**Hand-over after the visit: portable two-axis welding robot for crossings and rail ends**

The customer hires welding equipment to track-repair contractors. Their welders rebuild worn crossings by hand, kneeling over the arc, and the beads vary. They want a machine that fixes to the rail and moves the torch along and across it. Crews change weekly, so fixing and releasing it must need no tools. They expect 40 sets a year.

**Work**
- Welding field at least 1100 mm along and 300 mm across, placeable over the whole width of a crossing.
- Torch tilts at least 25° each way across the rail; the wire must reach the rail top at every tilt.
- Payload 4 kg at the wire; the torch lead pulls with up to 40 N.
- Travel up to 50 mm/s.

**It must fit**
- R65 rail: head 75 wide and 45 high, sloped 1:4 underneath.
- Crossings of cast manganese steel, 300 mm over the outer heads, and single rail ends.
- Their torch: 1.6 mm self-shielded wire, 350 A, round neck of 14 mm.
- Their welding source: start contact, two 0 to 10 V set points, arc-on signal.
- Generator supply, 230 V; the robot may draw 200 W.

**Handling and site**
- Complete with fixings, torch and remote control: 43 kg.
- No longer than 1.8 m, leads unplugged, for the van.
- Carried by hand; any one grip must take 300 N.
- IP23. Rain, grinding dust and spatter are normal.
- Welding current must not find its way into the protective earth.
- An emergency stop on the machine and one on the remote control.

**Price**
Works cost below €9,000 a set, without torch, welding source and wire feeder.

# The design

**Holding on to a crossing**

Manganese steel is not magnetic, so magnets are out. A gantry over the crossing would put its guides above the arc. I stand a long housing beside the crossing and reach over with an arm. Two cross bars, 1400 apart, lie on the rail heads and carry the housing.

The housing then overhangs and wants to tip backwards. I expect about 49 kg, or 480 N. I allow up to 410 mm between housing and crossing, which puts the housing's middle 690 mm behind the rear rail edge and 705 behind the flat of the head. On a 300 mm crossing the front clamps must hold about 480 × 705 / 271 = 1250 N, or 630 N each. On a single head the lever shrinks to about 46 mm, and each front clamp needs 3.7 kN. Jaws that only squeeze sideways would rely on friction, so each front clamp has a hook whose M12 screw rises under the head, 14 mm in. An M8 clamping lever above presses on the bar, and the two pinch bar and head together. With 100 N on the 78 mm lever I expect 7.8 / (0.17 × 0.008) = 5.7 kN. The rear clamps need only a plain jaw and a star knob.

A sprung pin in each hook snaps into holes at 10 mm pitch under the bar, so a slack clamp can't creep off. The bars are 25 × 40 × 4 aluminium tube. At the rear rail edge each sees 240 N × 0.705 m = 169 N m, about 45 MPa at a pin hole.

**The field and the housing around it**

I take strokes of 1250 and 350, so that the robot needn't be placed exactly. The upright wire works from 203 to 553 ahead of the housing. To cover a 300 mm crossing at once, the housing stands 203 to 253 from its near edge. The clamps slide along the bars, and the housing draws back on them by up to 230. A star knob under each foot locks it to its bar.

Half the long stroke is 625. Half the carriage adds 85, the run to the buffer 5 and the buffer 20, which makes 735. The end plates' inner faces stand at 769. Bellows over the arm's slot would need room to fold at each end, so I close it with two roll-up bands in cassettes 36 mm square.

The carriage hangs under two beams. Rails on the floor would collect dust; here the beams' rails and rack teeth face down. Drawn in, the arm's tail ends about 10 mm short of the rear wall, which sets the housing's 560 mm width. A telescopic arm would save width but add a second guide and its play.

The payload at full reach is 39 N at 0.83 m from the beams' middle, or 33 N m. Across rails 152 apart that is a pair of 215 N, small for blocks rated 6.37 kN. Stiffness matters more. The arm is a steel channel 40 × 22 with its rail on top: E × I is about 6.9 × 10⁹ N mm². Under the payload its overhang bends 39 × 598³ / (3 × 6.9 × 10⁹) = 0.4 mm. In aluminium the same section would bend about twice as much.

**Drives**

Both axes use the same 24 V brushed gear motor, plate and 20-tooth module 1 pinion on a rack. Ball screws would need end bearings and their own covers, and servo motors would cost more; the price aim settles both. At 50 mm/s the pinion turns at 48 rpm, and the gear motor is good for 110.

For the long axis I count 40 N of lead, 8 N of band spring, 6 N to accelerate 12.5 kg at 0.5 m/s², and allow 20 N for seals and energy chain: 74 N. The short axis has neither bands nor chain but rubs through its wiper, and I allow 80 N there. The gearhead could give 2.7 N m / 10 mm = 270 N, but that would overload its shaft bearings, so the driver limits current to 1.4 A. That leaves 100 N rated and about 110 at a stall. I estimate that the bearings last their full life only up to 70 to 85 N, so a steady pull at the limit would wear them. The 74 and 80 N above already lie in that band, so full life isn't shown: it has to be worked out from the gearhead's shaft rating, and if it falls short the pinions need an outer bearing. Slots in the motor plates set the backlash.

**Tilt, height and the hot end**

Tilt and height are set once per job, so they are worked by hand. The post clamp tilts 30° each way between two friction rings. Fully tilted and wound down, the payload acts 0.30 m out: 11.8 N m, and about 14.4 with torch and holder. At 5 kN of lever force the rings hold 2 × 0.25 × 5000 × 0.0193 = 48 N m dry. Wet and only tightened to 3 kN, they hold 17.

From an upright wire on the rail top, tilting outward needs 114 mm of extra reach; tilting inward needs about 30 the other way. That makes 144, and under the full payload arm and beams let the wire sink by 2.5. A travel of 150 would leave only about 2 mm of lift for that, so the post travels 155 on an M8 screw.

The insulator at the post's foot is 85 mm from the arc, so it is glass-filled PPS. A round neck could turn in a clamp. A square brass sleeve, silver-soldered on it, is drawn corner first into a vee. Eight standoff insulators under the housing keep rail and earthed frame apart.

**Making forty a year**

No mould pays at this volume. Skins, brackets and cheeks are laser cut and, where they need it, bent; blocks are milled or sawn and drilled in jigs. Beams and sills are the exception. Eighty of each a year justify two extrusion dies, because the profile brings screw ports and rail pads that would otherwise be milled or welded in. Rail and rack seats are milled in one set-up, and the same faces locate the beam in the end plates.

Rails, racks, gear motors, bands, switches, power supply, safety relay, sockets and knobs are bought.

**Wiring, assembly and service**

Supply, relay and boards lie in a trough between the sills, under three lids. One energy chain, fixed near mid-stroke, takes a motor cable and a signal cable to the carriage. Its ends stand 12 mm apart at mid-stroke, so it needs 637 + π × 48 = 788 mm, and I use 800. Pendant and source sockets differ in poles and coding, so their leads can't be swapped. Either stop button opens the two-channel relay, which cuts motor power and the welding start line.

Assembly starts with rails on the beams, then beams into the end plates, carriage, arm and drives. The floor with the electrics follows, then tray, harness, lids and hood, and last the feet, clamps and torch holder. Fuse and switch are reached from outside. For the boards, handles, hood and a lid come off and the carriage runs aside.

**Check against the brief**

- Field: met, 1250 × 350 against 1100 × 300, with the housing 203 to 253 mm from the crossing's near edge. The shorter stroke that the mass demands leaves 1100, the bare minimum, and the robot must then be placed exactly along the rail.
- Tilt: met by calculation, 30° each way against 25. With the wire on the rail top, the post has about 3 mm of travel left when tilted outward; tilted inward, it can still lift the wire by about 6.5 mm. The full payload takes up part of that at mid-span, where the wire sinks 1 + 1.5 = 2.5 mm; carriage and torch alone cause part of this. Both sinks are to be measured.
- Payload and lead pull: missed in the wet, else to be tested. Wet friction rings slip: with the lead's 40 N acting 0.13 m from the tilt axis they face 14.4 + 5.2 = 19.6 N m and hold 17. Toothed rings must replace them; the tilt then moves in steps. Their tooth pitch, and how the post clamp parts from them to be turned, have to be worked out. I estimate that arm and carriage sink about 1 mm at full reach and the beams another 1.5 at mid-span; that keeps the beams light, but stays open until the customer says what sink the bead allows. If it is less, arm or beams must be stiffened.
- Speed: met by calculation, 48 rpm of 110 for 50 mm/s, at up to 80 N of the 100 N rated.
- Fit on R65: met in size, for heads from 18 mm worn to 8 mm deeper than the new 45. Grip on a single greasy head is to be tested.
- No tools: met. Levers, knobs and sprung pins work the clamps. Set screws in the feet would need a hex key to move the housing on its bars, so star knobs lock it there.
- Torch and source connections: provided for; to be tested with the customer's equipment.
- Power: met. Motors 2 × 1.4 A × 27 V and logic 14 W make about 90 W; even at 80% efficiency the supply draws only 113 of the 200 W allowed.
- Mass: missed. The parts add up to about 49 kg, 47 without the pendant, despite skins of 1 to 2 mm. At least 6 kg must come off: a long stroke of 1100 shortens the housing by a tenth, which saves only about 2, and the other 4 have to be found piece by piece.
- Length: met, 1.60 m of 1.8 over stop button and sockets.
- Grips: to be tested. 300 N at 140 mm loads the M10 stud with about 4 kN.
- IP23: to be tested. The arm runs bare, with only a scraper and wiper at the slot.
- Insulation from earth: to be tested, with dirt and water on the insulators.
- Emergency stops: met, one on the right end plate and one on the pendant.
- Price: not costed; parts and labour have still to be added up against the €9,000. Common drives, brushed motors, sheet parts and the two profiles serve it.

**Not yet in the model below**

- Holding up its release: tilt lock and weight.

design.py (build123d, millimetres) builds the pieces and their assembly, and ends with product, the parts list, where each made piece names the folder of its shop programs. Its other words: bodies: what moves as one, the first standing still; joins: how the copies of a body hold; joints: a tree, each at 0 in the pose drawn; after: joints that move first; holds_by: the pair that keeps a setting, or hand, or load; stops: copies that meet at the end of a range; couples: gears, screws, belts and cables; cables: drawn only; order: each copy with the way it comes from, and how far; show: about six seconds of the product at work; stands: false if it is held, hung or bolted down; mounted: what a wall, door or bench holds; beside: lies by the product; slings: cloth or cord fast to two bodies; bends: pressed aside as the other moves; carries: the load of its use; yearly: how many are made in a year; spec: the ratings, loads, sizes and flows of such a product; drives: what moves each axis; tools: tool points with their payload. Part 1 of 5:

FILE: design.py
"""Rail-clamped Cartesian welding robot for crossings and rail ends.

x runs along the housing, y from its front face to the rear, z up from the sleepers.
Heights inside the housing (h) count from its underside.
"""
import math
from collections import namedtuple

from build123d import *


# ---------------------------------------------------------------- threads and holes
RIGHT, LEFT, BACK, FRONT, UP, DOWN = (1, 0, 0), (-1, 0, 0), (0, 1, 0), (0, -1, 0), (0, 0, 1), (0, 0, -1)
SIDES = (-1, 1)
PITCH = {3: 0.5, 4: 0.7, 5: 0.8, 6: 1, 8: 1.25, 10: 1.5, 12: 1.75}  # ISO 261 coarse
CLEARANCE = {3: 3.4, 4: 4.5, 5: 5.5, 6: 6.6, 8: 9}  # ISO 273 medium
CLINCH = {4: (5.4, 7.9, 2), 5: (6.4, 8.7, 2), 6: (8.7, 11, 4)}  # self-clinching nut: shank, body, height
STANDOFF_D = 4.2  # self-clinching standoff M3
WASHER_T, THIN_NUT = 1.6, 4  # ISO 7089 and ISO 4035, M8
# Every screw and stud that has no lock nut and is not worked by hand is set with threadlocker

# A pattern of like holes: mouths, direction, drill, depth; thread size, depth and pitch; countersink.
Holes = namedtuple("Holes", "spots way d depth through tap thread pitch sink reamed", defaults=(True, 0, 0, 0, 0, False))


def plain(spots, way, d, thick):
    return Holes(spots, way, d, thick)


def clear(spots, way, m, thick, sunk=False):
    return Holes(spots, way, CLEARANCE[m], thick, sink=2.25 * m * sunk)  # countersink for ISO 10642


def tapped(spots, way, m, thick, pitch=None):
    pitch = pitch or PITCH[m]
    return Holes(spots, way, round(m - pitch, 1), thick, True, m, thick, pitch)


def blind(spots, way, m, thread):
    return Holes(spots, way, round(m - PITCH[m], 1), thread + 3 * PITCH[m], False, m, thread, PITCH[m])


def grid(xs, ys, zs):
    return [(x, y, z) for x in xs for y in ys for z in zs]


def pair(middle, apart):
    return (middle - apart / 2, middle + apart / 2)


def row(middle, pitch, count):
    return [middle + pitch * (k - (count - 1) / 2) for k in range(count)]


def polar(radius, angle):
    return radius * math.cos(math.radians(angle)), radius * math.sin(math.radians(angle))


# ---------------------------------------------------------------- pose and strokes
RAIL_TOP, RAIL_HEAD, RAIL_WEB, RAIL_FOOT = 180, (75, 45), 18, (150, 30)  # rail R65, GOST R 51685: head and foot by width and by height at the middle
FISHING = 1 / 4  # slope under its head and on its foot
HEAD_EDGE = RAIL_HEAD[1] - FISHING * RAIL_HEAD[0] / 2
BASE = RAIL_TOP + 170  # underside of the housing
X_STROKE, Y_STROKE = 1250, 350
TRIP, OVERRUN = 2, 5  # past each end of a stroke to its limit switch and to its buffer
CARRIAGE_X, ARM_OUT = -335, 125
TILT = 30
LIFT_DOWN, LIFT_UP = 120, 35  # the wire reaches the rail top at every tilt, also when the payload lets it sink
FOOT_X = pair(0, 1400)
FROG_FRONT, FROG_REAR, FROG_L = -480, -180, 2300
FROG_Y = (FROG_FRONT + FROG_REAR) / 2

# ---------------------------------------------------------------- housing
LENGTH, WIDTH, HEIGHT, EAVE, RIDGE = 1550, 560, 276, 222, 180
MIDDLE = WIDTH / 2
CHIN, KEEL_FRONT, KEEL_REAR, HAUNCH, TAIL = (0, 58), (87, 0), (365, 0), (405, 64), (WIDTH, 85)
RIDGE_Y = pair(MIDDLE, RIDGE)
ROOF = [(WIDTH, EAVE), (RIDGE_Y[1], HEIGHT), (RIDGE_Y[0], HEIGHT), (0, EAVE)]
ROOF_ANGLE = math.degrees(math.atan2(HEIGHT - EAVE, RIDGE_Y[0]))
END_T, END_FLOOR, SEAT = 6, 2, 2  # end plate
INSIDE = LENGTH / 2 - END_T
SKIN_T, FASCIA_T, TRAY_T, SKIN_R, DRIP_EDGE = 1.2, 2, 1, 2, 2
BRACKET_T, BRACKET_R = 3, 4
FASCIA_LOW, FASCIA_FLANGE, FASCIA_SCREW = 126, 24, (753, 137)
HOOD_STUD_X, HOOD_STUD_RUN, HOOD_EARTH_X = row(0, 200, 8), 15, -740  # they join cover and fascia into a hood
LIP_Y, LIP_TOP, LIP_END = 12, 84, 60
TRAY_TOP, SEAM_H, SEAM_X = 128, 120, row(0, 290, 6)  # rear seam
# Two roll-up bands close the arm's slot; a push from outside lays them on the tray's lip and on the band guide
BAND_Y, BAND_H, BAND_W, BAND_T = 10.5, 109, 78, 0.4
CASSETTE, CASSETTE_Y, CASSETTE_SCREWS = (36, 36, 90), 27, pair(0, 56)
CASSETTE_X = INSIDE - BRACKET_T - CASSETTE[0]
BAND_END_W, BAND_END_T, BAND_END_BOSS = 14, 1, 4
BAND_GUIDE_H, BAND_GUIDE_X, BAND_STUD_H = (136, 152, 174), row(0, 280, 6), 165
COVER_SCREW_RUN, COVER_SCREW_H = (35, 165), (115, 190)  # up each slope from the eave; on the rear wall
HATCH, HATCH_D, HATCH_HOLE, HATCH_PCD, HATCH_T = (209, 64), 82, 54, 68, 3
BLANK_Y, BLANK_H, BLANK_D = pair(MIDDLE, 474), 200, 16  # holes for end handles
STOP_BUTTON, STOP_HOLE = (420, 190), 22.3  # IEC 60947-5-1 hole
SOCKETS, SOCKET_HOLE = {-1: [(320, 30), (355, 38)], 1: [(320, 30)]}, 20.2  # M20 circular sockets
EARTH = (336, 64)
TRAY_EARTH, LUG_T, TOOTHED_T, EARTH_NUT_T = (-570, 338), 0.8, 0.6, 4.7
CORNER_SCREWS = [(73, 38), (73, 79), (92, 29), (127, 106)]
CORNER_SIDE = [(0, 58), (12, 58), (30, 45), (68, 20), (110, 20), (110, 80), (138, 96), (138, 118), (30, 150), (0, 150)]
CORNER_W = 29
END_POCKETS = [[(12, 158), (36, 158), (146, 124), (172, 124), (172, 254), (12, 209)],
               [(236, 112), (262, 84), (324, 84), (324, 260), (236, 260)],
               [(388, 76), (546, 97), (546, 209), (388, 254)]]
POCKET_R = 9
HAUNCH_ANGLE = math.degrees(math.atan2(HAUNCH[1], HAUNCH[0] - KEEL_REAR[0]))
HAUNCH_OUT = (0, *polar(1, HAUNCH_ANGLE - 90))
FUSE_AT, SWITCH_AT = [(x, (KEEL_REAR[0] + HAUNCH[0]) / 2, HAUNCH[1] / 2) for x in (-740, -712)]
FUSE_HOLE, SWITCH_HOLE = 12.2, 20.2
MAINS_COVER = [(335, 1.3), (335, 53), (351, 74), (411, 74), (411, 66.2)]  # over the backs of inlet, fuse holder and switch
MAINS_COVER_L, MAINS_COVER_T, MAINS_COVER_BOSS, MAINS_COVER_SCREWS = 80, 2, 8, [(340.5, 12), (394, 68.5)]
MAINS_WAY, MAINS_WAY_D = (-711, 340, 59.5), 11
DRAINS, DRAIN_D = (pair(0, 1120), (96, 206, 356)), 5

# ---------------------------------------------------------------- frame
BEAM_Y, BEAM_LOW, BEAM_W, BEAM_H, BEAM_WALL, BEAM_R = pair(MIDDLE, 152), 150, 50, 78, 1.5, 4
BEAM_L = 2 * (INSIDE + SEAT)
BEAM_PORTS, BEAM_BOSS = (171, 221), 13
# Rail and rack lie on pads that are milled in one set-up, each against a shoulder; the same faces bear on the floor and outer wall of the end plates' seats
RAIL_PAD, RACK_PAD, SHOULDER, SEAT_PLAY = (22, 2), (17, 1), 1.5, 0.4  # pads by width and by height over the wall
RACK_SHOULDER_L, RUN_OUT_R = 1392, 10
SILL_Y, SILL_PORTS, SILL_BOSS, SILL_WEB = (127, 285), (14, 64), 10, 1.6
SILL_FLANGE, SILL_FLANGE_T, SILL_NUT = 24, 2.5, 15
LEDGE_W, LEDGE_T, LEDGE_TOP, LEDGE_SCREW = 27, 3, 16, 22
LID_LEDGE_W, LID_LEDGE_TOP, LID_LEDGE_SCREW = 16, 53, 11.5
EARTH_WAY, SUPPLY_WAY, CHAIN_WAY, SILL_WAY_H, SILL_WAY_D = 742, 712, 150, 38, 20
SILL_WAYS = sorted({side * x for side in SIDES for x in (0, CHAIN_WAY, SUPPLY_WAY, EARTH_WAY)})
FOOT_BOLT_PITCH = 62
FOOT_BOLT_Y = (SILL_Y[0] - SILL_NUT, SILL_Y[1] + SILL_NUT)
FOOT_BOLT_X = [x for foot in FOOT_X for x in pair(foot, FOOT_BOLT_PITCH)]
TRAY_SCREW_X = row(0, 280, 4)

# ---------------------------------------------------------------- handles
HANDLE_X, HANDLE_D, HANDLE_H = 720, 20, 25
HANDLE_FLAT, HANDLE_BEND, HANDLE_RISE, ROD_ABOVE = 196, 24, 190, 2  # both ends rise, one on each side of the centre of mass
HANDLE_SCREW_Y = pair(MIDDLE, 130)
HANDLE_STUD, HANDLE_STUD_L = 10, 30
GRIP_D, GRIP_L = 26, 105
SADDLE_W, SADDLE_T, SADDLE_R, SADDLE_SCREWS = 40, 6, 18, pair(0, 24)
SHIM_T, SHIM_H = 1, 16  # each leg stands clear of its beam, on a shim picked to fill the gap

# ---------------------------------------------------------------- guides and drives
GUIDE_W, GUIDE_H, GUIDE_PITCH, GUIDE_SINK = 15, 10, 40, 4.5  # miniature profile rail 15
BLOCK_L, BLOCK_W, BLOCK_H, BLOCK_HOLES, BLOCK_THREAD = 58.8, 32, 16, 25, 4  # MGN15H
SPOT_FACE_D, SPOT_FACE = 6.5, 1.2  # the blocks' screws enter 3.2
RAIL_CAP_D, RAIL_CAP_T = 6, 1.2
X_RAIL_L, X_BLOCK_U = 1400, pair(0, 76)
Y_RAIL_L, Y_RAIL_Y, Y_BLOCK_Y = 520, 261, (45, 135)
MODULE, TEETH, PRESSURE_ANGLE, BACKLASH = 1, 20, 20, 0.1
PITCH_R = MODULE * TEETH / 2
TOOTH_PITCH = math.pi * MODULE
RACK_W, RACK_H = 10, 12  # module 1 rack, DIN 867 profile
X_RACK_TEETH, Y_RACK_TEETH = 410, 120
PINION_W, HUB_D, HUB_L, HUB_GAP, LEAD_IN = 10, 16, 7, 6, 0.3
MOTOR_D, MOTOR_L, GEARBOX_L, SHAFT_D, SHAFT_L, SHAFT_FLAT, PILOT_D, MOTOR_PCD = 42, 131, 50, 8, 22, 3, 25, 32  # 42 mm planetary gearhead
MOUNT_T, MOUNT_W, MOUNT_SLOT, MOUNT_SLOTS, MOUNT_REACH = 4, 44, 38, pair(0, 28), 45
X_MOTOR_U, X_MOTOR_H = 38, 180
BEAM_FACE = BEAM_Y[0] - BEAM_W / 2
X_MOTOR_Y = BEAM_FACE - 1 - PINION_W - HUB_L - HUB_GAP
X_RACK_TOP = X_MOTOR_H + PITCH_R + RACK_H - MODULE
RACK_SCREW_DROP = 5
PAD_H = X_RACK_TOP - RACK_SCREW_DROP
X_RACK_SCREWS = row(0, 200, 7)

# ---------------------------------------------------------------- carriage (u along x from its middle, z from the deck's underside)
DECK_T = 8
DECK = BEAM_LOW - BLOCK_H - DECK_T
DECK_FRONT, DECK_NECK, DECK_REAR, DECK_HALF, EAR_U, EAR_W = 11, 150, 378, 62, 85, 36
ARM_U = -25
RIB_T, RIB_H, RIB_FRONT, RIB_REAR = 8, 40, 22, (DECK_REAR, 310)  # they carry the deck's overhung neck; the right one ends before the chain's cables
RIB_U = (-DECK_HALF, 21)  # outer faces
GEARHEAD_ROOM = MOTOR_D + 4
Y_MOTOR_U, Y_MOTOR_Y = ARM_U + 27, 185
LUG_W, LUG_L, LUG_H = 13, 40, 14
MOTOR_FOOT, MOTOR_FOOT_SCREWS = (40, 12, 20), pair(0, 12)
X_SENSOR_U, SENSOR_L, SENSOR_GAP = 72, 30, 1.5
SCRAPER_W, SCRAPER_T, SCRAPER_LOW, SCRAPER_TOP = 140, 3, -31, 12
SCRAPER_PLAY, SCRAPER_GAP, SCRAPER_SCREWS, SCRAPER_SCREW_Z = 0.3, 46, pair(0, 58), (DECK_T / 2, -24)  # it knocks spatter off the rail; the wiper behind it takes dust and water
WIPER_W, WIPER_T, WIPER_LOW, WIPER_GRIP = 72, 1.5, -48, 0.1
BRUSH, BRUSH_SCREWS, BRUSH_DIP = (12, 24, 4), pair(0, 14), 1.5  # it sweeps the rack's teeth ahead of the pinion
STOP_Y, STOP_BLOCK, SHELF_TOP, SHELF_L = 75, (12, 24, 25), -48, 84
Y_BUFFER_Z = 20
SIDE_SCREW_Z, SHELF_SCREWS, CHAIN_BRACKET_SCREWS = -11, pair(0, 40), pair(0, 20)
CHAIN_CABLE_D = 6
CHAIN_Y, CHAIN_U, CHAIN_W, CHAIN_H, CHAIN_R, CHAIN_END_L, CHAIN_SCREWS = 345, 42, 26, 15, 8 * CHAIN_CABLE_D, 30, pair(0, 12)
CHAIN_X, CHAIN_L = 30, 800  # fixed near mid-stroke; at the right buffer its loop stays 9 short of the earth screw
CHAIN_BRACKET_T, CHAIN_BRACKET_W, CHAIN_BRACKET_Y, CHAIN_BRACKET_STEP = 2, 34, 308, 316  # y of its screws and of its 45 degree step
CHAIN_TOP = TRAY_T + CHAIN_H + 2 * CHAIN_R
JUNCTION, JUNCTION_AT, JUNCTION_SCREWS = (32, 56, 24), (42, 270), pair(0, 44)
X_BUFFER, Y_BUFFER = (20, 20, 6, 18), (10, 10, 4, 10)  # diameter, length, thread, stud
X_STOP = X_STROKE / 2 + OVERRUN + EAR_U + X_BUFFER[1]
X_STOP_SCREW = X_RAIL_L / 2 + GUIDE_PITCH / 2

# ---------------------------------------------------------------- arm: y as when drawn in, z from its top
# A steel channel: over the stroke, arm and carriage let the wire sink 0.4 with the torch alone and 1.0 with 4 kg on it
ARM_W, ARM_H, ARM_WEB, ARM_LEG, ARM_FRONT, ARM_REAR = 40, 22, 4, 5, -32, 548
RACK_LANE, DOG_LANE = 9, -8
RACK_SEAT, RACK_SEAT_FRONT = 10, 10  # the rack lies on a ledge in the channel, so that the pinion's hub passes under the leg
Y_RACK_Y = Y_MOTOR_Y + Y_STROKE / 2
Y_RACK_SCREWS = row(0, 110, 4)
Y_MOTOR_Z = -BLOCK_H - RACK_SEAT - RACK_H + MODULE - PITCH_R
DOG, DOG_SCREWS = (12, 24, 15), pair(0, 12)
DOG_REACH = STOP_BLOCK[1] / 2 + Y_BUFFER[1] + OVERRUN + DOG[1] / 2
Y_SENSORS = pair(0, 2 * (DOG_REACH - DOG[1] / 2 - TRIP))
DOG_Y = (STOP_Y - DOG_REACH, STOP_Y + DOG_REACH + Y_STROKE)

# ---------------------------------------------------------------- torch holder
PIVOT_Y, PIVOT_Z = -78, -10
NOSE_LEFT, NOSE_H, NOSE_BODY, NOSE_TIP, TONGUE_W, TONGUE_L = -45, 42, 19, 21, 29.6, 26
NOSE_PANEL, NOSE_PANEL_AT, NOSE_PANEL_DEPTH = (19, 52), (-31, -68), 1
CLAMP_W, CLAMP_TOP, CLAMP_LOW, BARREL_LOW, POST_Y = 32, 22, -30, -95, -30  # from the tilt axis
TILT_PIN_D, TILT_PIN_L, TILT_PIN_R, TILT_PIN_SEAT, TILT_SLOT_W, TILT_SLOT_DEPTH = 6, 24, 14, 16.5, 6.2, 7
PIN_PRESS = 0.03
# The lever squeezes the post clamp between two friction rings. The outer one is on a cheek that is pinned to the nose block, so a slip can't turn the lever.
LINING_T, LINING_EYE = 1.5, 35
TILT_CHEEK_T, TILT_CHEEK_L, TILT_STUD, PIVOT_HOLE = 6, 66, 63, 8.4
CHEEK_PIN_R, CHEEK_PIN_SEAT, CHEEK_PIN_HOLE = 37, 15, 6.1
NOSE_FACE = -CLAMP_W / 2 - LINING_T
POST_D, POST_PLAY, POST_WALL, POST_L, POST_TOP = 20, 0.06, 4, 276, 104
GUIDE_SCREW_Z, GUIDE_SCREW_OUT, KEYWAY_W, KEYWAY_DEPTH = -22, 4.2, 4.1, 2
VEE_DEPTH, LOCK_POINT, LOCK_STUD = 1.5, 0.5, 12  # the height lock's cone point sits in a vee along the post and keeps it from turning
NUT_SEAT, NUT_PITCH, NUT_L, NUT_RELIEF, NUT_FLANGE, PRESS = 14, 1, 14, 2, 2, 0.07
SLEEVE_D, SLEEVE_L, SLEEVE_BORE, SLEEVE_CAP, SPIGOT_D, SPIGOT_L = 28, 132, 20.5, 4, 24, 12
COLLAR_D, COLLAR_L, OIL_HOLE_D, OIL_HOLE_Z = 32, 6, 5, 40
SPIGOT_ROOM, SPIGOT_LEAD_IN = SPIGOT_L + 0.5, 0.5
ROD_THREAD, ROD_L = 8, 200
INSULATOR_D, INSULATOR_REAR, INSULATOR_FRONT, POST_SINK = 50, 25, 91, 15
# The post is pressed down to the floor of its seat. A wider mouth leads it in, and there its flat passes a dowel that lines up the holes for the draw stud
POST_PRESS, POST_LEAD_IN, SEAT_MOUTH_D, SEAT_MOUTH_L = 0.06, (0.4, 1.5), 20.5, 14
POST_SEAT, POST_SEAT_L = POST_D - POST_PLAY - POST_PRESS, INSULATOR_D / 2 + POST_SINK
POST_KEY_D, POST_KEY_L, POST_KEY_X, POST_KEY_Z, POST_FLAT_L = 4, 40, 10, 14, 33
POST_FLAT = POST_KEY_X - POST_KEY_D / 2 - 0.1
HEAD_BORE, HEAD_PLAY, STUD_HOLE = 40, 0.3, 8.5
HEAD_D, HEAD_L, HEAD_NOSE, HEAD_ROOM, INSULATOR_CHAMFER = HEAD_BORE - HEAD_PLAY, 62, 23, 39, 1
DISC_D, DISC_EYE, DISC_T, DISC_FITTED = 16, 8.2, 0.9, 1  # DIN 2093 A 16, 1.25 high when free: a pair keeps 1000 N on the neck as it warms and cools
NECK_D, NECK_RISE, NECK_R, NECK_BEND, NECK_TAIL = 14, 45, 70, 45, 15
NECK_Y = 95
# A square sleeve on the neck is drawn corner first into a vee in the insulator's rim. It takes 21 N m to lift it, against 11 from a 40 N tug on the lead
NECK_SQUARE, NECK_PLAY, SOLDER_GAP = 18, 0.3, 0.05
TORCH_L, GUARD_L, WIRE_D, STICK_OUT = 190, 90, 1.6, 25
TIP_START, TIP_END, TIP_THREAD, TORCH_SEAT = 49, 85, 8, 10
WIRE_END = TIP_END + STICK_OUT

# ---------------------------------------------------------------- feet, cross bars and clamps: z from the rail top
BAR_W, BAR_H, BAR_WALL, BAR_R, BAR_L, BAR_FRONT = 25, 40, 4, 1, 900, -585
BAR_PIN_D, BAR_PIN_L, BAR_PIN_Y = 5, 40, 20  # it keeps a loosened clamp on the bar
SLOT_W, BAR_PLAY = 25.4, 0.5  # blocks between cheeks are 1 inch bar
STANDOFF_HEX, STANDOFF_H, STANDOFF_THREAD = 30, 40, 10  # insulators keep welding and track currents out of the earthed housing
FOOT_TOP, FOOT_HALF, FOOT_LIP = BASE - RAIL_TOP - STANDOFF_H, 50, 30
FOOT_SIDE = [(-97, -23, 3), (336, -23, 3), (336, 77), (350, 92), (350, FOOT_TOP + 1), (34, FOOT_TOP + 1), (34, 92), (-97, 63, 3)]
SPACER_D, SPACER_THREAD, SPACER_HOLE, SPACER_CHAMFER = 14, 6, 6.4, 0.5  # ISO 273 fine
# The foot rides on its upper spacers. The way under them is 41 high for a bar of 40 +/-0.3, and the lock screw takes up the play from below.
SPACER_Y, FOOT_PLAY, STOP_WAY = row(122, 112, 4), 1, 7  # the bar's stop screw passes over the lower spacers
LOCK_Y = SPACER_Y[0]
LOCK_BLOCK_Y, LOCK_BLOCK_SCREWS = pair(LOCK_Y, 60), pair(LOCK_Y, 30)  # the lock screw stands midway between the block's screws
BAR_DRAW, BAR_STOP_HEAD = 230, 8.5  # drawn so far, a screw head under the bar meets the lock block, with two upper spacers still on the bar
SPACERS = [*((y, BAR_H + SPACER_D / 2) for y in SPACER_Y), *((y, -STOP_WAY - SPACER_D / 2) for y in SPACER_Y[1:])]
CAP_L, CAP_H, LONG_CAP_L, CAP_SCREW_EDGE, LOCK_S = 50, 16, 80, 9, -18
CAP_Z, LOCK_Z = BAR_H + BAR_PLAY + CAP_H / 2, -FOOT_PLAY - CAP_H / 2
CHEEK_TOP = BAR_H + CAP_H + 1
CHEEK_T, CHEEK_M, JAW_T, JAW_L, LEG_S = 3, 5, 20, 45, 21
FRONT_CHEEK_T, FRONT_CHEEK_M, THROAT_R = 4, 6, 12  # the front cheeks and their screws carry the lever's whole force
# The hook screw rises under the rail head and the lever's screw bears on the bar above it, so the two pinch bar and head together.
# Its travel takes heads from 18 worn to 8 deeper than a new one.
HOOK_M, HOOK_STUD, HOOK_BALL, HOOK_LEAN, HOOK_UNDER = 12, 60, 5, 30, 14  # lean from upright; how far under the head it bears
TOE, TOE_HALF = (9, 33), 11  # the toe's faces, along the screw from the centre of its ball point
HOOK_AT = Vector(-HOOK_UNDER, -HEAD_EDGE - FISHING * HOOK_UNDER) + Vector(FISHING, -1).normalized() * HOOK_BALL
HOOK_OUT, HOOK_ACROSS = Vector(polar(1, HOOK_LEAN - 90)), Vector(polar(1, HOOK_LEAN))
LEVER_STUD, LEVER_STEM = 25, 20
# A sprung pin in the hook's heel snaps into a row of holes under the bar. Until it is pulled the toe stays under the rail head, even with both screws slack
PLUNGER_D, PLUNGER_PITCH, PLUNGER_THREAD, PLUNGER_PIN, PLUNGER_TRAVEL = 12, 1.5, 20, 6, 6
PLUNGER_AF, PLUNGER_HEX, PLUNGER_KNOB_D, PLUNGER_KNOB_H = 14, 7, 25, 24
PLUNGER_S, HEEL_S, HEEL_T = 50, 61, PLUNGER_THREAD + 0.5
INDEX_D, INDEX_Y = 6.2, row(260, 10, 48)  # the row ends ahead of the wall that the foot's lock screw bears on
JAW_SCREW_Z, LEG_SCREW_Z = (-11, -34), (-10, -52)
REAR_CHEEK = [(1, -45, 3), (22, -45, 3), (CAP_L, -5, 6), (CAP_L, CHEEK_TOP, 3), (1, CHEEK_TOP, 3)]  # s away from the crossing, z
FRONT_CHEEK = [(-LONG_CAP_L / 2, 26, 4), (2, 3, THROAT_R), (9, -71, 4), (32, -58, 4), (LONG_CAP_L / 2, 0, 6), (LONG_CAP_L / 2, CHEEK_TOP, 3), (-LONG_CAP_L / 2, CHEEK_TOP, 3)]

# ---------------------------------------------------------------- electrics
CHASSIS_X, CHASSIS_W, CHASSIS_T = (-762, 140), 146, 1.5
CHASSIS_Y = sum(SILL_Y) / 2
CHASSIS_SCREW_X = (-690, -310, -120, 120)
# Sills, tray, end plates and three lids box the electrics in; with the carriage run aside, each lid lifts out by itself
TROUGH_LID_T, TROUGH_LID_L, TROUGH_LID_GAP, TROUGH_LID_SCREWS = 1, 512, 0.5, pair(0, 340)
TROUGH_LID_X = row(0, TROUGH_LID_L + TROUGH_LID_GAP, 3)
EARTH_BAR, EARTH_BAR_AT, EARTH_BAR_WAYS, EARTH_BAR_SCREWS = (66, 8, 9), (-726, 34), row(0, 7, 6), pair(0, 54)
FILTER_X, FILTER, FILTER_SCREWS = -630, (64, 35, 29), pair(0, 75)
SUPPLY_X, SUPPLY, SUPPLY_SCREWS = -440, (215, 115, 30), (pair(0, 150), pair(0, 50))
RELAY_X, RELAY, RELAY_SCREWS = -255, (100, 80, 22.5), pair(0, 92)
PCB_T, BOARD_LIFT, BOARD_EDGE = 1.6, 8, 5
DRIVER_X, DRIVER = -100, (140, 90)
INTERFACE_X, INTERFACE = 75, (110, 90)
DRIVER_PLUGS = {"logic": (-52, -36), "power": (-39, -36), "motors": (-48, 36), "signals": (0, 36), "pendant": (45, 36), "link": (45, -36)}
INTERFACE_PLUGS = {"link": (-30, -36), "enable": (-36, 36), "start": (10, 36), "source": (28, 36)}

# ---------------------------------------------------------------- pendant: z from the box's back to its keypad, y to its gland
PENDANT_AT, PENDANT_TURN = (-464, -847), 231
BOX, BOX_T, BOX_R, LID_T = (160, 230, 86.5), 1.5, 1.5, 2
LID_SIZE = (BOX[0] + 3, BOX[1] + 3)
GASKET_W, GASKET_T, GASKET_SQUEEZE, SEAL_T = 7, 5, 1.6, 0.8
PILLARS, PILLAR_L = (pair(0, 136), row(0, 103, 3)), BOX[2] - BOX_T
HOOP, HOOP_D, HOOP_R, HOOP_Z, HOOP_GAP, CAGE_WALL = (206, 316), 14, 32, (-48, 102), 0.4, 1
STRUT_D, STRUT_Y, STRAP_W, STRAP_T, COPE = 12, pair(0, 212), 24, 2, 4
CAGE_HANDLE_L, CAGE_HANDLE_Y, CAGE_HANDLE_ANGLE = 240, 119, 54
LCD_Y, LCD, LCD_SCREWS, WINDOW, LID_LIFT = 68, (122, 44), (pair(0, 115), pair(0, 37)), (100, 25), 10
KEYPAD, KEYPAD_T, TAIL_Y = (124, 192), 1, -82
CONTROL_Y, CONTROL = -20, (110, 90)
CONTROL_PLUGS = {"display": (-20, 36), "cable": (28, 36), "keys": (0, -40), "knobs": (-30, -36)}
SIDE_CONTROLS = {"stop": (62, 26, STOP_HOLE), "speed": (68, 60, 7.3), "feed": (22, 28, 7.3), "reset": (-20, 46, 12.2)}  # y, z, hole
STOP_COLLAR_H, STOP_DEPTH = 20, 47  # the mushroom stands 15 above the knobs and 7 outside the cage
GLAND_AT, GLAND_HOLE = (0, 43), 16.2

# ---------------------------------------------------------------- hole patterns, each in its piece's coordinates
HATCH_SCREWS = [polar(HATCH_PCD / 2, a) for a in (0, 90, 180, 270)]
MOTOR_SCREWS = [polar(MOTOR_PCD / 2, a) for a in (45, 135, 225, 315)]


def cover_screws(xs, under=0):
    """Mouths and direction of the cover's screws on the two slopes and the rear wall."""
    groups = [(grid(xs, [WIDTH - under], COVER_SCREW_H), FRONT)]
    for side in SIDES:
        sy, sh = polar(1, ROOF_ANGLE - 90)
        spots = [(x, MIDDLE + side * (MIDDLE - y - under * sy), EAVE + h + under * sh) for x in xs for y, h in (polar(run, ROOF_ANGLE) for run in COVER_SCREW_RUN)]
        groups.append((spots, (0, -side * sy, sh)))
    return groups


def hood_studs(xs, under=0):
    """Mouths and direction of the studs along the front slope."""
    (y, h), (sy, sh) = polar(HOOD_STUD_RUN, ROOF_ANGLE), polar(1, ROOF_ANGLE - 90)
    return grid(xs, [y + under * sy], [EAVE + h + under * sh]), (0, sy, sh)


def end_holes(side):
    """The end plate's inner face is x = 0."""
    out = (side, 0, 0)
    face = lambda spots: [(0, y, h) for y, h in spots]
    return {"beam": clear(grid([0], BEAM_Y, BEAM_PORTS), out, 8, END_T),
            "sill": clear(grid([0], SILL_Y, SILL_PORTS), out, 6, END_T),
            "corner": clear(face(CORNER_SCREWS), out, 5, END_T),
            "earth": clear(face([EARTH]), out, 5, END_T),
            "hatch": plain(face([HATCH]), out, HATCH_HOLE, END_T),
            "hatch screws": tapped(face((HATCH[0] + y, HATCH[1] + h) for y, h in HATCH_SCREWS), out, 3, END_T),
            "blanks": plain(grid([0], BLANK_Y, [BLANK_H]), out, BLANK_D, END_T),
            "sockets": plain(face(SOCKETS[side]), out, SOCKET_HOLE, END_T),
            **({"stop": plain(face([STOP_BUTTON]), out, STOP_HOLE, END_T)} if side > 0 else {"mains": plain(face(MAINS_COVER_SCREWS), out, 4, END_T)}),
            **{f"cover {k}": blind(spots, way, 3, 8) for k, (spots, way) in enumerate(cover_screws([side * END_T / 2], SKIN_T))}}


def corner_holes(side):
    return {"plate": plain([(0, y, h) for y, h in CORNER_SCREWS], (-side, 0, 0), CLINCH[5][0], BRACKET_T),
            "fascia": plain([(side * (FASCIA_SCREW[0] - INSIDE), FASCIA_T, FASCIA_SCREW[1])], BACK, CLINCH[5][0], BRACKET_T),
            "cassette": clear(grid([0], [CASSETTE_Y], [BAND_H + h for h in CASSETTE_SCREWS]), (-side, 0, 0), 3, BRACKET_T, sunk=True)}


def foot_holes(side):
    outer = side * (SLOT_W / 2 + BRACKET_T)
    return {"spacers": plain([(outer, y, z) for y, z in SPACERS], (-side, 0, 0), SPACER_HOLE, BRACKET_T),
            "lock": clear(grid([outer], LOCK_BLOCK_SCREWS, [LOCK_Z]), (-side, 0, 0), 5, BRACKET_T),
            "bolts": plain(grid([side * FOOT_BOLT_PITCH / 2], FOOT_BOLT_Y, [FOOT_TOP - BRACKET_T]), UP, 7, BRACKET_T)}


def cap_holes(length, lock, m):
    return {"cheeks": tapped(grid([SLOT_W / 2], pair(0, length - 2 * CAP_SCREW_EDGE), [0]), LEFT, m, SLOT_W),
            "lock": tapped([(0, lock, CAP_H / 2)], DOWN, 8, CAP_H)}


def board_holes(size):
    return [(x, y) for x in pair(0, size[0] - 2 * BOARD_EDGE) for y in pair(0, size[1] - 2 * BOARD_EDGE)]


X_RAIL_SCREWS = row(0, GUIDE_PITCH, X_RAIL_L // GUIDE_PITCH)
Y_RAIL_SCREWS = row(0, GUIDE_PITCH, Y_RAIL_L // GUIDE_PITCH)
COVER_HOLES = {**{f"ends {k}": plain(spots, way, 3.8, SKIN_T) for k, (spots, way) in enumerate(cover_screws(pair(0, LENGTH - END_T)))},
               "seam": plain(grid(SEAM_X, [WIDTH], [SEAM_H]), FRONT, 5, SKIN_T),
               "studs": plain(*hood_studs(HOOD_STUD_X), 4, SKIN_T),
               "earth": plain(*hood_studs([HOOD_EARTH_X]), 5, SKIN_T),
               "handles": plain(grid(pair(0, 2 * HANDLE_X), HANDLE_SCREW_Y, [HEIGHT]), DOWN, 7, SKIN_T)}
FASCIA_HOLES = {"ends": clear(grid(pair(0, 2 * FASCIA_SCREW[0]), [0], [FASCIA_SCREW[1]]), BACK, 5, FASCIA_T),
                "studs": plain(*hood_studs(HOOD_STUD_X, SKIN_T), 5, FASCIA_T),
                "guide": plain(grid(BAND_GUIDE_X, [0], [BAND_STUD_H]), BACK, 4, FASCIA_T),
                "earth": plain(*hood_studs([HOOD_EARTH_X], SKIN_T), 6, FASCIA_T)}
BAND_GUIDE_HOLES = {"studs": plain(grid(BAND_GUIDE_X, [FASCIA_T], [BAND_STUD_H]), BACK, 5, TRAY_T)}
TRAY_HOLES = {"sills": plain(grid(TRAY_SCREW_X, FOOT_BOLT_Y, [0]), UP, 7, TRAY_T),
              "feet": plain(grid(FOOT_BOLT_X, FOOT_BOLT_Y, [0]), UP, 7, TRAY_T),
              "seam": plain(grid(SEAM_X, [WIDTH - SKIN_T - TRAY_T], [SEAM_H]), BACK, CLINCH[4][0], TRAY_T),
              "chain": clear(grid([CHAIN_X + x for x in CHAIN_SCREWS], [CHAIN_Y], [0]), UP, 3, TRAY_T),
              "earth": plain([(*TRAY_EARTH, 0)], UP, 5, TRAY_T),
              "drains": plain(grid(*DRAINS, [0]), UP, DRAIN_D, TRAY_T),
              "fuse": plain([FUSE_AT], tuple(-v for v in HAUNCH_OUT), FUSE_HOLE, TRAY_T),
              "switch": plain([SWITCH_AT], tuple(-v for v in HAUNCH_OUT), SWITCH_HOLE, TRAY_T)}
MAINS_COVER_HOLES = {"screws": Holes([(0, y, h) for y, h in MAINS_COVER_SCREWS], RIGHT, 2.8, 13, False),
                     "lead": plain([Vector(INSIDE, 0, 0) + MAINS_WAY - Vector(HAUNCH_OUT)], HAUNCH_OUT, MAINS_WAY_D, MAINS_COVER_T + 2)}
BEAM_HOLES = {"rail": blind(grid([*X_RAIL_SCREWS, *pair(0, 2 * X_STOP_SCREW)], [0], [0]), UP, 3, 6),
              "pad": tapped(grid([*(X_MOTOR_U + x for x in X_RACK_SCREWS), *(s * HANDLE_X + x for s in SIDES for x in SADDLE_SCREWS)], [-BEAM_W / 2], [PAD_H - BEAM_LOW]), BACK, 4, 6),
              **{f"ports {s}": blind(grid([s * BEAM_L / 2], [0], [h - BEAM_LOW for h in BEAM_PORTS]), (-s, 0, 0), 8, 18) for s in SIDES}}
SILL_HOLES = {"nuts": plain(grid([*FOOT_BOLT_X, *TRAY_SCREW_X], [SILL_NUT], [TRAY_T + SILL_FLANGE_T]), DOWN, CLINCH[6][0], SILL_FLANGE_T),
              "ways": plain(grid(SILL_WAYS, [SILL_WEB / 2], [SILL_WAY_H]), FRONT, SILL_WAY_D, SILL_WEB),
              "ledge": tapped(grid(sorted({s * x for s in SIDES for x in CHASSIS_SCREW_X}), [-LEDGE_SCREW], [LEDGE_TOP]), DOWN, 4, LEDGE_T),
              "lid": tapped(grid([lid + x for lid in TROUGH_LID_X for x in TROUGH_LID_SCREWS], [-LID_LEDGE_SCREW], [LID_LEDGE_TOP]), DOWN, 4, LEDGE_T),
              **{f"ports {s}": blind(grid([s * INSIDE], [0], SILL_PORTS), (-s, 0, 0), 6, 16) for s in SIDES}}
SADDLE_HALF = MIDDLE - BEAM_FACE + SHIM_T + SADDLE_T
SADDLE_HOLES = {"nuts": plain(grid([0], HANDLE_SCREW_Y, [HEIGHT - SKIN_T - SADDLE_T]), UP, CLINCH[6][0], SADDLE_T),
                **{f"leg {s}": clear(grid(SADDLE_SCREWS, [MIDDLE + s * SADDLE_HALF], [PAD_H]), (0, -s, 0), 4, SADDLE_T) for s in SIDES}}
MITRE = math.tan(math.radians(HANDLE_BEND))
HANDLE_HOLES = {"roof": clear(grid([0], [y - MIDDLE for y in HANDLE_SCREW_Y], [HANDLE_H / 2]), DOWN, 6, HANDLE_H),
                **{f"rod {s}": blind([(0, s * (HANDLE_FLAT / 2 - MITRE * ROD_ABOVE), ROD_ABOVE)], (0, *polar(1, -90 - s * (90 - HANDLE_BEND))), HANDLE_STUD, HANDLE_STUD_L / 2 + 2.5) for s in SIDES}}
ROD_HOLES = {"stud": blind([(0, 0, 0)], UP, HANDLE_STUD, HANDLE_STUD_L / 2 + 2.5)}
STOP_HOLES = {"beams": clear(grid([X_STOP_SCREW - X_STOP], [y - MIDDLE for y in BEAM_Y], [-BRACKET_T]), UP, 3, BRACKET_T),
              "buffer": clear([(0, 0, DECK + DECK_T / 2 - BEAM_LOW)], RIGHT, X_BUFFER[2], BRACKET_T)}
MOTOR_FOOT_Y = X_MOTOR_Y + MOUNT_T + MOTOR_FOOT[1] / 2
LUG_FACE, LUG_SCREW_Z = Y_MOTOR_U - MOUNT_T, Y_MOTOR_Z + MOUNT_SLOT
CARRIAGE_HOLES = {"x blocks": clear([spot for u in X_BLOCK_U for y in BEAM_Y for spot in grid(pair(u, BLOCK_HOLES), pair(y, BLOCK_HOLES), [0])], UP, 3, DECK_T),
                  "y blocks": clear([spot for y in Y_BLOCK_Y for spot in grid(pair(ARM_U, BLOCK_HOLES), pair(y, BLOCK_HOLES), [DECK_T])], DOWN, 3, DECK_T),
                  "foot": tapped(grid([X_MOTOR_U + u for u in MOTOR_FOOT_SCREWS], [MOTOR_FOOT_Y], [DECK_T]), DOWN, 4, DECK_T),
                  "junction": tapped(grid([JUNCTION_AT[0]], [JUNCTION_AT[1] + y for y in JUNCTION_SCREWS], [DECK_T]), DOWN, 4, DECK_T),
                  "sensors": tapped(grid(pair(0, 2 * X_SENSOR_U), [MIDDLE], [DECK_T]), DOWN, 8, DECK_T, pitch=1),
                  "scraper": blind(grid([ARM_U + u for u in SCRAPER_SCREWS], [DECK_FRONT], [DECK_T / 2]), BACK, 4, 9),
                  "shelf": tapped(grid([RIB_U[0]], [STOP_Y + y for y in SHELF_SCREWS], [SIDE_SCREW_Z]), RIGHT, 4, RIB_T),
                  "chain": tapped(grid([CHAIN_U + u for u in CHAIN_BRACKET_SCREWS], [CHAIN_BRACKET_Y], [DECK_T]), DOWN, 4, DECK_T),
                  "access": plain(grid([RIB_U[1]], [Y_MOTOR_Y + y for y in MOUNT_SLOTS], [LUG_SCREW_Z]), LEFT, 9, RIB_T),
                  "lug": tapped(grid([LUG_FACE], [Y_MOTOR_Y + y for y in MOUNT_SLOTS], [LUG_SCREW_Z]), LEFT, 4, LUG_W)}
SPOT_FACES = {name: plain(CARRIAGE_HOLES[name].spots, CARRIAGE_HOLES[name].way, SPOT_FACE_D, SPOT_FACE) for name in ("x blocks", "y blocks")}
MOUNT_HOLES = {"motor": clear([(x, y, MOUNT_T) for x, y in MOTOR_SCREWS], DOWN, 4, MOUNT_T)}
MOTOR_FOOT_HOLES = {"deck": clear(grid(MOTOR_FOOT_SCREWS, [0], [MOTOR_FOOT[2]]), DOWN, 4, MOTOR_FOOT[2]),
                    "plate": tapped(grid(MOUNT_SLOTS, [-MOTOR_FOOT[1] / 2], [X_MOTOR_H - MOUNT_SLOT - DECK - DECK_T]), BACK, 4, MOTOR_FOOT[1])}
PINION_HOLES = {"set screw": tapped([(HUB_D / 2, 0, HUB_L / 2)], LEFT, 4, HUB_D / 2 - SHAFT_FLAT)}
SHELF_LANE, BRUSH_LANE = (ARM_U - RIB_U[0] + lane for lane in (DOG_LANE, RACK_LANE))
SHELF_HOLES = {"rib": clear(grid([-BRACKET_T], SHELF_SCREWS, [SIDE_SCREW_Z]), RIGHT, 4, BRACKET_T),
               "block": clear(grid([SHELF_LANE], DOG_SCREWS, [SHELF_TOP - BRACKET_T]), UP, 4, BRACKET_T),
               "brush": clear(grid([BRUSH_LANE], BRUSH_SCREWS, [SHELF_TOP - BRACKET_T]), UP, 3, BRACKET_T),
               "sensors": tapped(grid([SHELF_LANE], Y_SENSORS, [SHELF_TOP - BRACKET_T]), UP, 8, BRACKET_T, pitch=1)}
STOP_BLOCK_HOLES = {"shelf": blind(grid([0], DOG_SCREWS, [0]), UP, 4, 8.2),
                    "buffers": tapped([(0, STOP_BLOCK[1] / 2, Y_BUFFER_Z)], FRONT, Y_BUFFER[2], STOP_BLOCK[1])}
CHAIN_BRACKET_HOLES = {"deck": clear(grid(CHAIN_BRACKET_SCREWS, [CHAIN_BRACKET_Y], [-CHAIN_BRACKET_T]), UP, 4, CHAIN_BRACKET_T),
                       "chain": clear(grid(CHAIN_SCREWS, [CHAIN_Y], [CHAIN_TOP - DECK + CHAIN_BRACKET_T]), DOWN, 3, CHAIN_BRACKET_T)}
SCRAPER_HOLES = {"screws": clear(grid(SCRAPER_SCREWS, [-SCRAPER_T], SCRAPER_SCREW_Z), BACK, 4, SCRAPER_T)}
TONGUE_SCREWS = (pair(0, 18), [ARM_FRONT + TONGUE_L / 2])
ARM_HOLES = {"rail": tapped(grid([0], [Y_RAIL_Y + y for y in Y_RAIL_SCREWS], [0]), DOWN, 3, ARM_WEB),
             "rack": clear(grid([RACK_LANE], [Y_RACK_Y + y for y in Y_RACK_SCREWS], [0]), DOWN, 4, RACK_SEAT, sunk=True),
             "dogs": clear(grid([DOG_LANE], [dog + y for dog in DOG_Y for y in DOG_SCREWS], [0]), DOWN, 4, ARM_WEB, sunk=True),
             "nose": clear(grid(*TONGUE_SCREWS, [0]), DOWN, 5, ARM_WEB)}
DOG_HOLES = {"arm": tapped(grid([0], DOG_SCREWS, [DOG[2]]), DOWN, 4, DOG[2])}
NOSE_HOLES = {"arm": blind(grid(*TONGUE_SCREWS, [-ARM_WEB]), DOWN, 5, 14),
              "pivot": tapped([(NOSE_FACE, PIVOT_Y, PIVOT_Z)], LEFT, 8, NOSE_FACE - NOSE_LEFT),
              "pin": Holes([(NOSE_FACE, PIVOT_Y - TILT_PIN_R, PIVOT_Z)], LEFT, TILT_PIN_D - PIN_PRESS, TILT_PIN_SEAT + 1, False, reamed=True),
              "cheek pin": Holes([(TONGUE_W / 2, PIVOT_Y + CHEEK_PIN_R, PIVOT_Z)], LEFT, TILT_PIN_D - PIN_PRESS, CHEEK_PIN_SEAT + 1, False, reamed=True)}
TILT_CHEEK_HOLES = {"pivot": plain([(TILT_CHEEK_T, 0, 0)], LEFT, PIVOT_HOLE, TILT_CHEEK_T), "pin": plain([(TILT_CHEEK_T, CHEEK_PIN_R, 0)], LEFT, CHEEK_PIN_HOLE, TILT_CHEEK_T)}
POST_CLAMP_HOLES = {"pivot": plain([(CLAMP_W / 2, 0, 0)], LEFT, PIVOT_HOLE, CLAMP_W),
                    "guide": tapped([(CLAMP_W / 2, POST_Y, GUIDE_SCREW_Z)], LEFT, 6, (CLAMP_W - POST_D) / 2 + 1),
                    "lock": tapped([(-CLAMP_W / 2, POST_Y, GUIDE_SCREW_Z)], RIGHT, 6, (CLAMP_W - POST_D) / 2 + 1)}
SLEEVE_HOLES = {"oil": plain([(0, -SLEEVE_D / 2, OIL_HOLE_Z)], BACK, OIL_HOLE_D, (SLEEVE_D - SLEEVE_BORE) / 2 + 1)}
KEYWAY_Z = (GUIDE_SCREW_Z - POST_TOP - LIFT_UP, GUIDE_SCREW_Z - POST_TOP + LIFT_DOWN)
POST_HOLES = {"seat": Holes([(0, 0, 0)], DOWN, NUT_SEAT - NUT_PITCH, NUT_L + 5, False, NUT_SEAT, NUT_L + 2, NUT_PITCH),
              "stud": plain([(0, POST_D / 2, POST_SINK - POST_L)], FRONT, STUD_HOLE, POST_D)}
NUT_HOLES = {"pin spanner": Holes(grid(pair(0, 14), [0], [NUT_FLANGE]), DOWN, 2, NUT_FLANGE - 0.5, False)}
INSULATOR_HOLES = {"key": Holes([(POST_KEY_X, INSULATOR_REAR, POST_KEY_Z)], FRONT, POST_KEY_D - PIN_PRESS, POST_KEY_L + 1, False, reamed=True),
                   "mouth": Holes([(0, 0, INSULATOR_D / 2)], DOWN, SEAT_MOUTH_D, SEAT_MOUTH_L, False)}
DRAW_HEAD_HOLES = {"stud": blind([(0, HEAD_L - HEAD_NOSE, 0)], FRONT, 8, 18)}
NECK_SLEEVE_HOLES = {"neck": plain([(0, 0, INSULATOR_D / 2)], DOWN, NECK_D + 2 * SOLDER_GAP, INSULATOR_D)}
LOCK_BLOCK_HOLES = {"cheeks": tapped(grid([SLOT_W / 2], LOCK_BLOCK_SCREWS, [0]), LEFT, 5, SLOT_W), "lock": tapped([(0, LOCK_Y, -CAP_H / 2)], UP, 8, CAP_H)}
JAW_HOLES = {"cheeks": tapped(grid([SLOT_W / 2], [0], JAW_SCREW_Z), LEFT, CHEEK_M, SLOT_W)}
LEG_HOLES = {"cheeks": tapped(grid([SLOT_W / 2], [LEG_S], LEG_SCREW_Z), LEFT, FRONT_CHEEK_M, SLOT_W),
             "plunger": tapped([(0, PLUNGER_S, 0)], DOWN, PLUNGER_D, HEEL_T, PLUNGER_PITCH),
             "hook": tapped([Plane.YZ.from_local_coords(HOOK_AT + HOOK_OUT * TOE[1])], (0, -HOOK_OUT.X, -HOOK_OUT.Y), HOOK_M, TOE[1] - TOE[0])}
BAR_HOLES = {"pin": plain([(BAR_W / 2, BAR_PIN_Y, 0)], LEFT, BAR_PIN_D, BAR_W),
             "index": plain(grid([0], INDEX_Y, [-BAR_H / 2]), UP, INDEX_D, BAR_WALL),
             "stop": tapped([(0, LOCK_BLOCK_Y[1] + BAR_STOP_HEAD / 2 + BAR_DRAW - BAR_FRONT, -BAR_H / 2)], UP, 5, BAR_WALL)}
REAR_CHEEK_SCREWS = [*((s, CAP_Z) for s in pair(CAP_L / 2, CAP_L - 2 * CAP_SCREW_EDGE)), *((JAW_T / 2, z) for z in JAW_SCREW_Z)]
FRONT_CHEEK_SCREWS = [*((s, CAP_Z) for s in pair(0, LONG_CAP_L - 2 * CAP_SCREW_EDGE)), *((LEG_S, z) for z in LEG_SCREW_Z)]

CHASSIS_HOLES = {"sills": clear(grid(CHASSIS_SCREW_X, pair(0, SILL_Y[1] - SILL_Y[0] - 2 * LEDGE_SCREW), [CHASSIS_T]), DOWN, 4, CHASSIS_T),
                 "supply": clear(grid([SUPPLY_X + x for x in SUPPLY_SCREWS[0]], SUPPLY_SCREWS[1], [0]), UP, 4, CHASSIS_T),
                 "nuts": plain([*grid([FILTER_X + x for x in FILTER_SCREWS], [0], [0]), *grid([RELAY_X], RELAY_SCREWS, [0])], UP, CLINCH[4][0], CHASSIS_T),
                 "earth": plain([(EARTH_BAR_AT[0] + x, EARTH_BAR_AT[1], 0) for x in EARTH_BAR_SCREWS], UP, CLINCH[4][0], CHASSIS_T),
                 "standoffs": plain([(at + x, y, 0) for at, size in ((DRIVER_X, DRIVER), (INTERFACE_X, INTERFACE)) for x, y in board_holes(size)], UP, STANDOFF_D, CHASSIS_T)}
BOX_HOLES = {"pillars": clear(grid(*PILLARS, [0]), UP, 4, BOX_T),
             **{name: plain([(BOX[0] / 2, y, z)], LEFT, d, BOX_T) for name, (y, z, d) in SIDE_CONTROLS.items()}}
BOX_TOP_HOLES = {"gland": plain([(GLAND_AT[0], BOX[1] / 2, GLAND_AT[1])], FRONT, GLAND_HOLE, BOX_T)}
LID_HOLES = {"pillars": clear(grid(*PILLARS, [LID_T]), DOWN, 4, LID_T),
             "standoffs": plain([*grid(LCD_SCREWS[0], [LCD_Y + y for y in LCD_SCREWS[1]], [LID_T]), *((x, CONTROL_Y + y, LID_T) for x, y in board_holes(CONTROL))], DOWN, STANDOFF_D, LID_T)}


# ================================================================ features shared by the pieces
ON = (Align.CENTER, Align.CENTER, Align.MIN)
UNDER = (Align.CENTER, Align.CENTER, Align.MAX)


def facing(at, way, along=None):
    """A place whose z points the given way."""
    return Plane(Vector(at), x_dir=along, z_dir=way).location


def drill(patterns):
    """Cuts hole patterns into the part that is being built."""
    for h in patterns.values():
        with Locations([facing(spot, h.way) for spot in h.spots]):
            if h.tap:
                Cylinder(h.tap / 2, h.thread, align=ON, mode=Mode.SUBTRACT)
            if h.depth > h.thread:
                Cylinder(h.d / 2, h.depth, align=ON, mode=Mode.SUBTRACT)
            if h.sink:
                Cone(h.sink / 2, 0, h.sink / 2, align=ON, mode=Mode.SUBTRACT)
            if not h.through:
                with Locations((0, 0, h.depth)):
                    Cone(h.d / 2, 0, 0.3 * h.d, align=ON, mode=Mode.SUBTRACT)


def outline(corners, radius=0):
    """A polygon whose corners are (x, y) or (x, y, radius)."""
    if sum(a[0] * b[1] - a[1] * b[0] for a, b in zip(corners, [*corners[1:], corners[0]])) < 0:
        corners = corners[::-1]
    with BuildSketch() as shape:
        Polygon(*(c[:2] for c in corners), align=None)
        for c in corners:
            if r := c[2] if len(c) > 2 else radius:
                fillet(shape.vertices().sort_by_distance((c[0], c[1], 0))[0], r)
    return shape.sketch


def beside(line, distance):
    """The line that runs at that distance to the left of the given one."""
    normals = [Vector(a[1] - b[1], b[0] - a[0]).normalized() for a, b in zip(line, line[1:])]
    mitres = [(m + n) / (1 + m.dot(n)) for m, n in zip([normals[0], *normals], [*normals, normals[-1]])]
    return [(x + distance * m.X, y + distance * m.Y) for (x, y), m in zip(line, mitres)]


def folded(line, thick, radius):
    """The section of a bent sheet that lies to the left of the line."""
    left = [(b[0] - a[0]) * (c[1] - b[1]) > (b[1] - a[1]) * (c[0] - b[0]) for a, b, c in zip(line, line[1:], line[2:])]
    near = [0, *(radius + thick * turn for turn in left), 0]
    far = [0, *(radius + thick * (not turn) for turn in left), 0]
    return outline([(*p, r) for p, r in zip(line, near)] + [(*p, r) for p, r in zip(beside(line, thick), far)][::-1])


def turned(profile):
    """The half section (r, z) of a round piece, ready to revolve about z."""
    return Plane.XZ * outline(profile)


# ================================================================ housing
def end_outline():
    roof = beside([TAIL, *ROOF], SKIN_T)[1:-1]
    eave = (0, EAVE - SKIN_T / math.cos(math.radians(ROOF_ANGLE)))
    return outline([CHIN, KEEL_FRONT, KEEL_REAR, HAUNCH, (WIDTH - SKIN_T, TAIL[1]), *roof, eave], 3)


def beam_seats():
    with BuildSketch() as seats:  # their play lies inward and above
        with Locations([(y - side * SEAT_PLAY / 2, BEAM_LOW) for side, y in zip(SIDES, BEAM_Y)]):
            RectangleRounded(BEAM_W + SEAT_PLAY, BEAM_H + SEAT_PLAY, BEAM_R, align=(Align.CENTER, Align.MIN))
    return seats.sketch


def end_plate(side):
    with BuildPart() as plate:
        extrude(Plane.YZ * end_outline(), side * END_T)
        for pocket in END_POCKETS:
            extrude(Plane.YZ * outline(pocket, POCKET_R), side * (END_T - END_FLOOR), mode=Mode.SUBTRACT)
        extrude(Plane.YZ * beam_seats(), side * SEAT, mode=Mode.SUBTRACT)
        chamfer(plate.edges(Select.LAST).filter_by_position(Axis.X, -0.01, 0.01), LEAD_IN)
        drill(end_holes(side))
    return plate.part


def make_left_end_plate():
    return end_plate(-1)


def make_right_end_plate():
    return end_plate(1)


def make_cover():
    with BuildPart() as cover:
        extrude(Plane.YZ * folded([TAIL, *ROOF], SKIN_T, SKIN_R), LENGTH / 2 + DRIP_EDGE, both=True)
        drill(COVER_HOLES)
    return cover.part


def make_fascia():
    top = EAVE - SKIN_T / math.cos(math.radians(ROOF_ANGLE))
    run, rise = polar(FASCIA_FLANGE, ROOF_ANGLE)
    with BuildPart() as fascia:
        extrude(Plane.YZ * folded([(run, top + rise), (0, top), (0, FASCIA_LOW)], FASCIA_T, SKIN_R), INSIDE - 0.5, both=True)
        drill(FASCIA_HOLES)
    return fascia.part


def make_band_guide():
    low, step, top = BAND_GUIDE_H
    with BuildPart() as guide:
        extrude(Plane.YZ * folded([(FASCIA_T, top), (FASCIA_T, step), (LIP_Y, step), (LIP_Y, low)], TRAY_T, SKIN_R), CASSETTE_X - 1, both=True)
        drill(BAND_GUIDE_HOLES)
    return guide.part


def make_tray():
    knee = (LIP_Y, CHIN[1] * (1 - LIP_Y / KEEL_FRONT[0]))
    line = [(LIP_Y, LIP_TOP), knee, KEEL_FRONT, KEEL_REAR, HAUNCH, (WIDTH - SKIN_T, TAIL[1]), (WIDTH - SKIN_T, TRAY_TOP)]
    with BuildPart() as tray:
        extrude(Plane.YZ * folded(line, TRAY_T, SKIN_R), INSIDE - 0.5, both=True)
        slope = (0, KEEL_FRONT[0] - knee[0], -knee[1])
        with Locations([facing((side * INSIDE, *knee), slope, RIGHT) for side in SIDES]):  # room for the corner brackets
            Box(2 * (BRACKET_T + 1), 80, 50, mode=Mode.SUBTRACT)
        with Locations([(side * INSIDE, LIP_Y, LIP_END) for side in SIDES]):  # room for the bands' cassettes
            Box(2 * (INSIDE - CASSETTE_X + 1), 4 * TRAY_T, LIP_TOP, align=ON, mode=Mode.SUBTRACT)
        drill(TRAY_HOLES)
    return tray.part
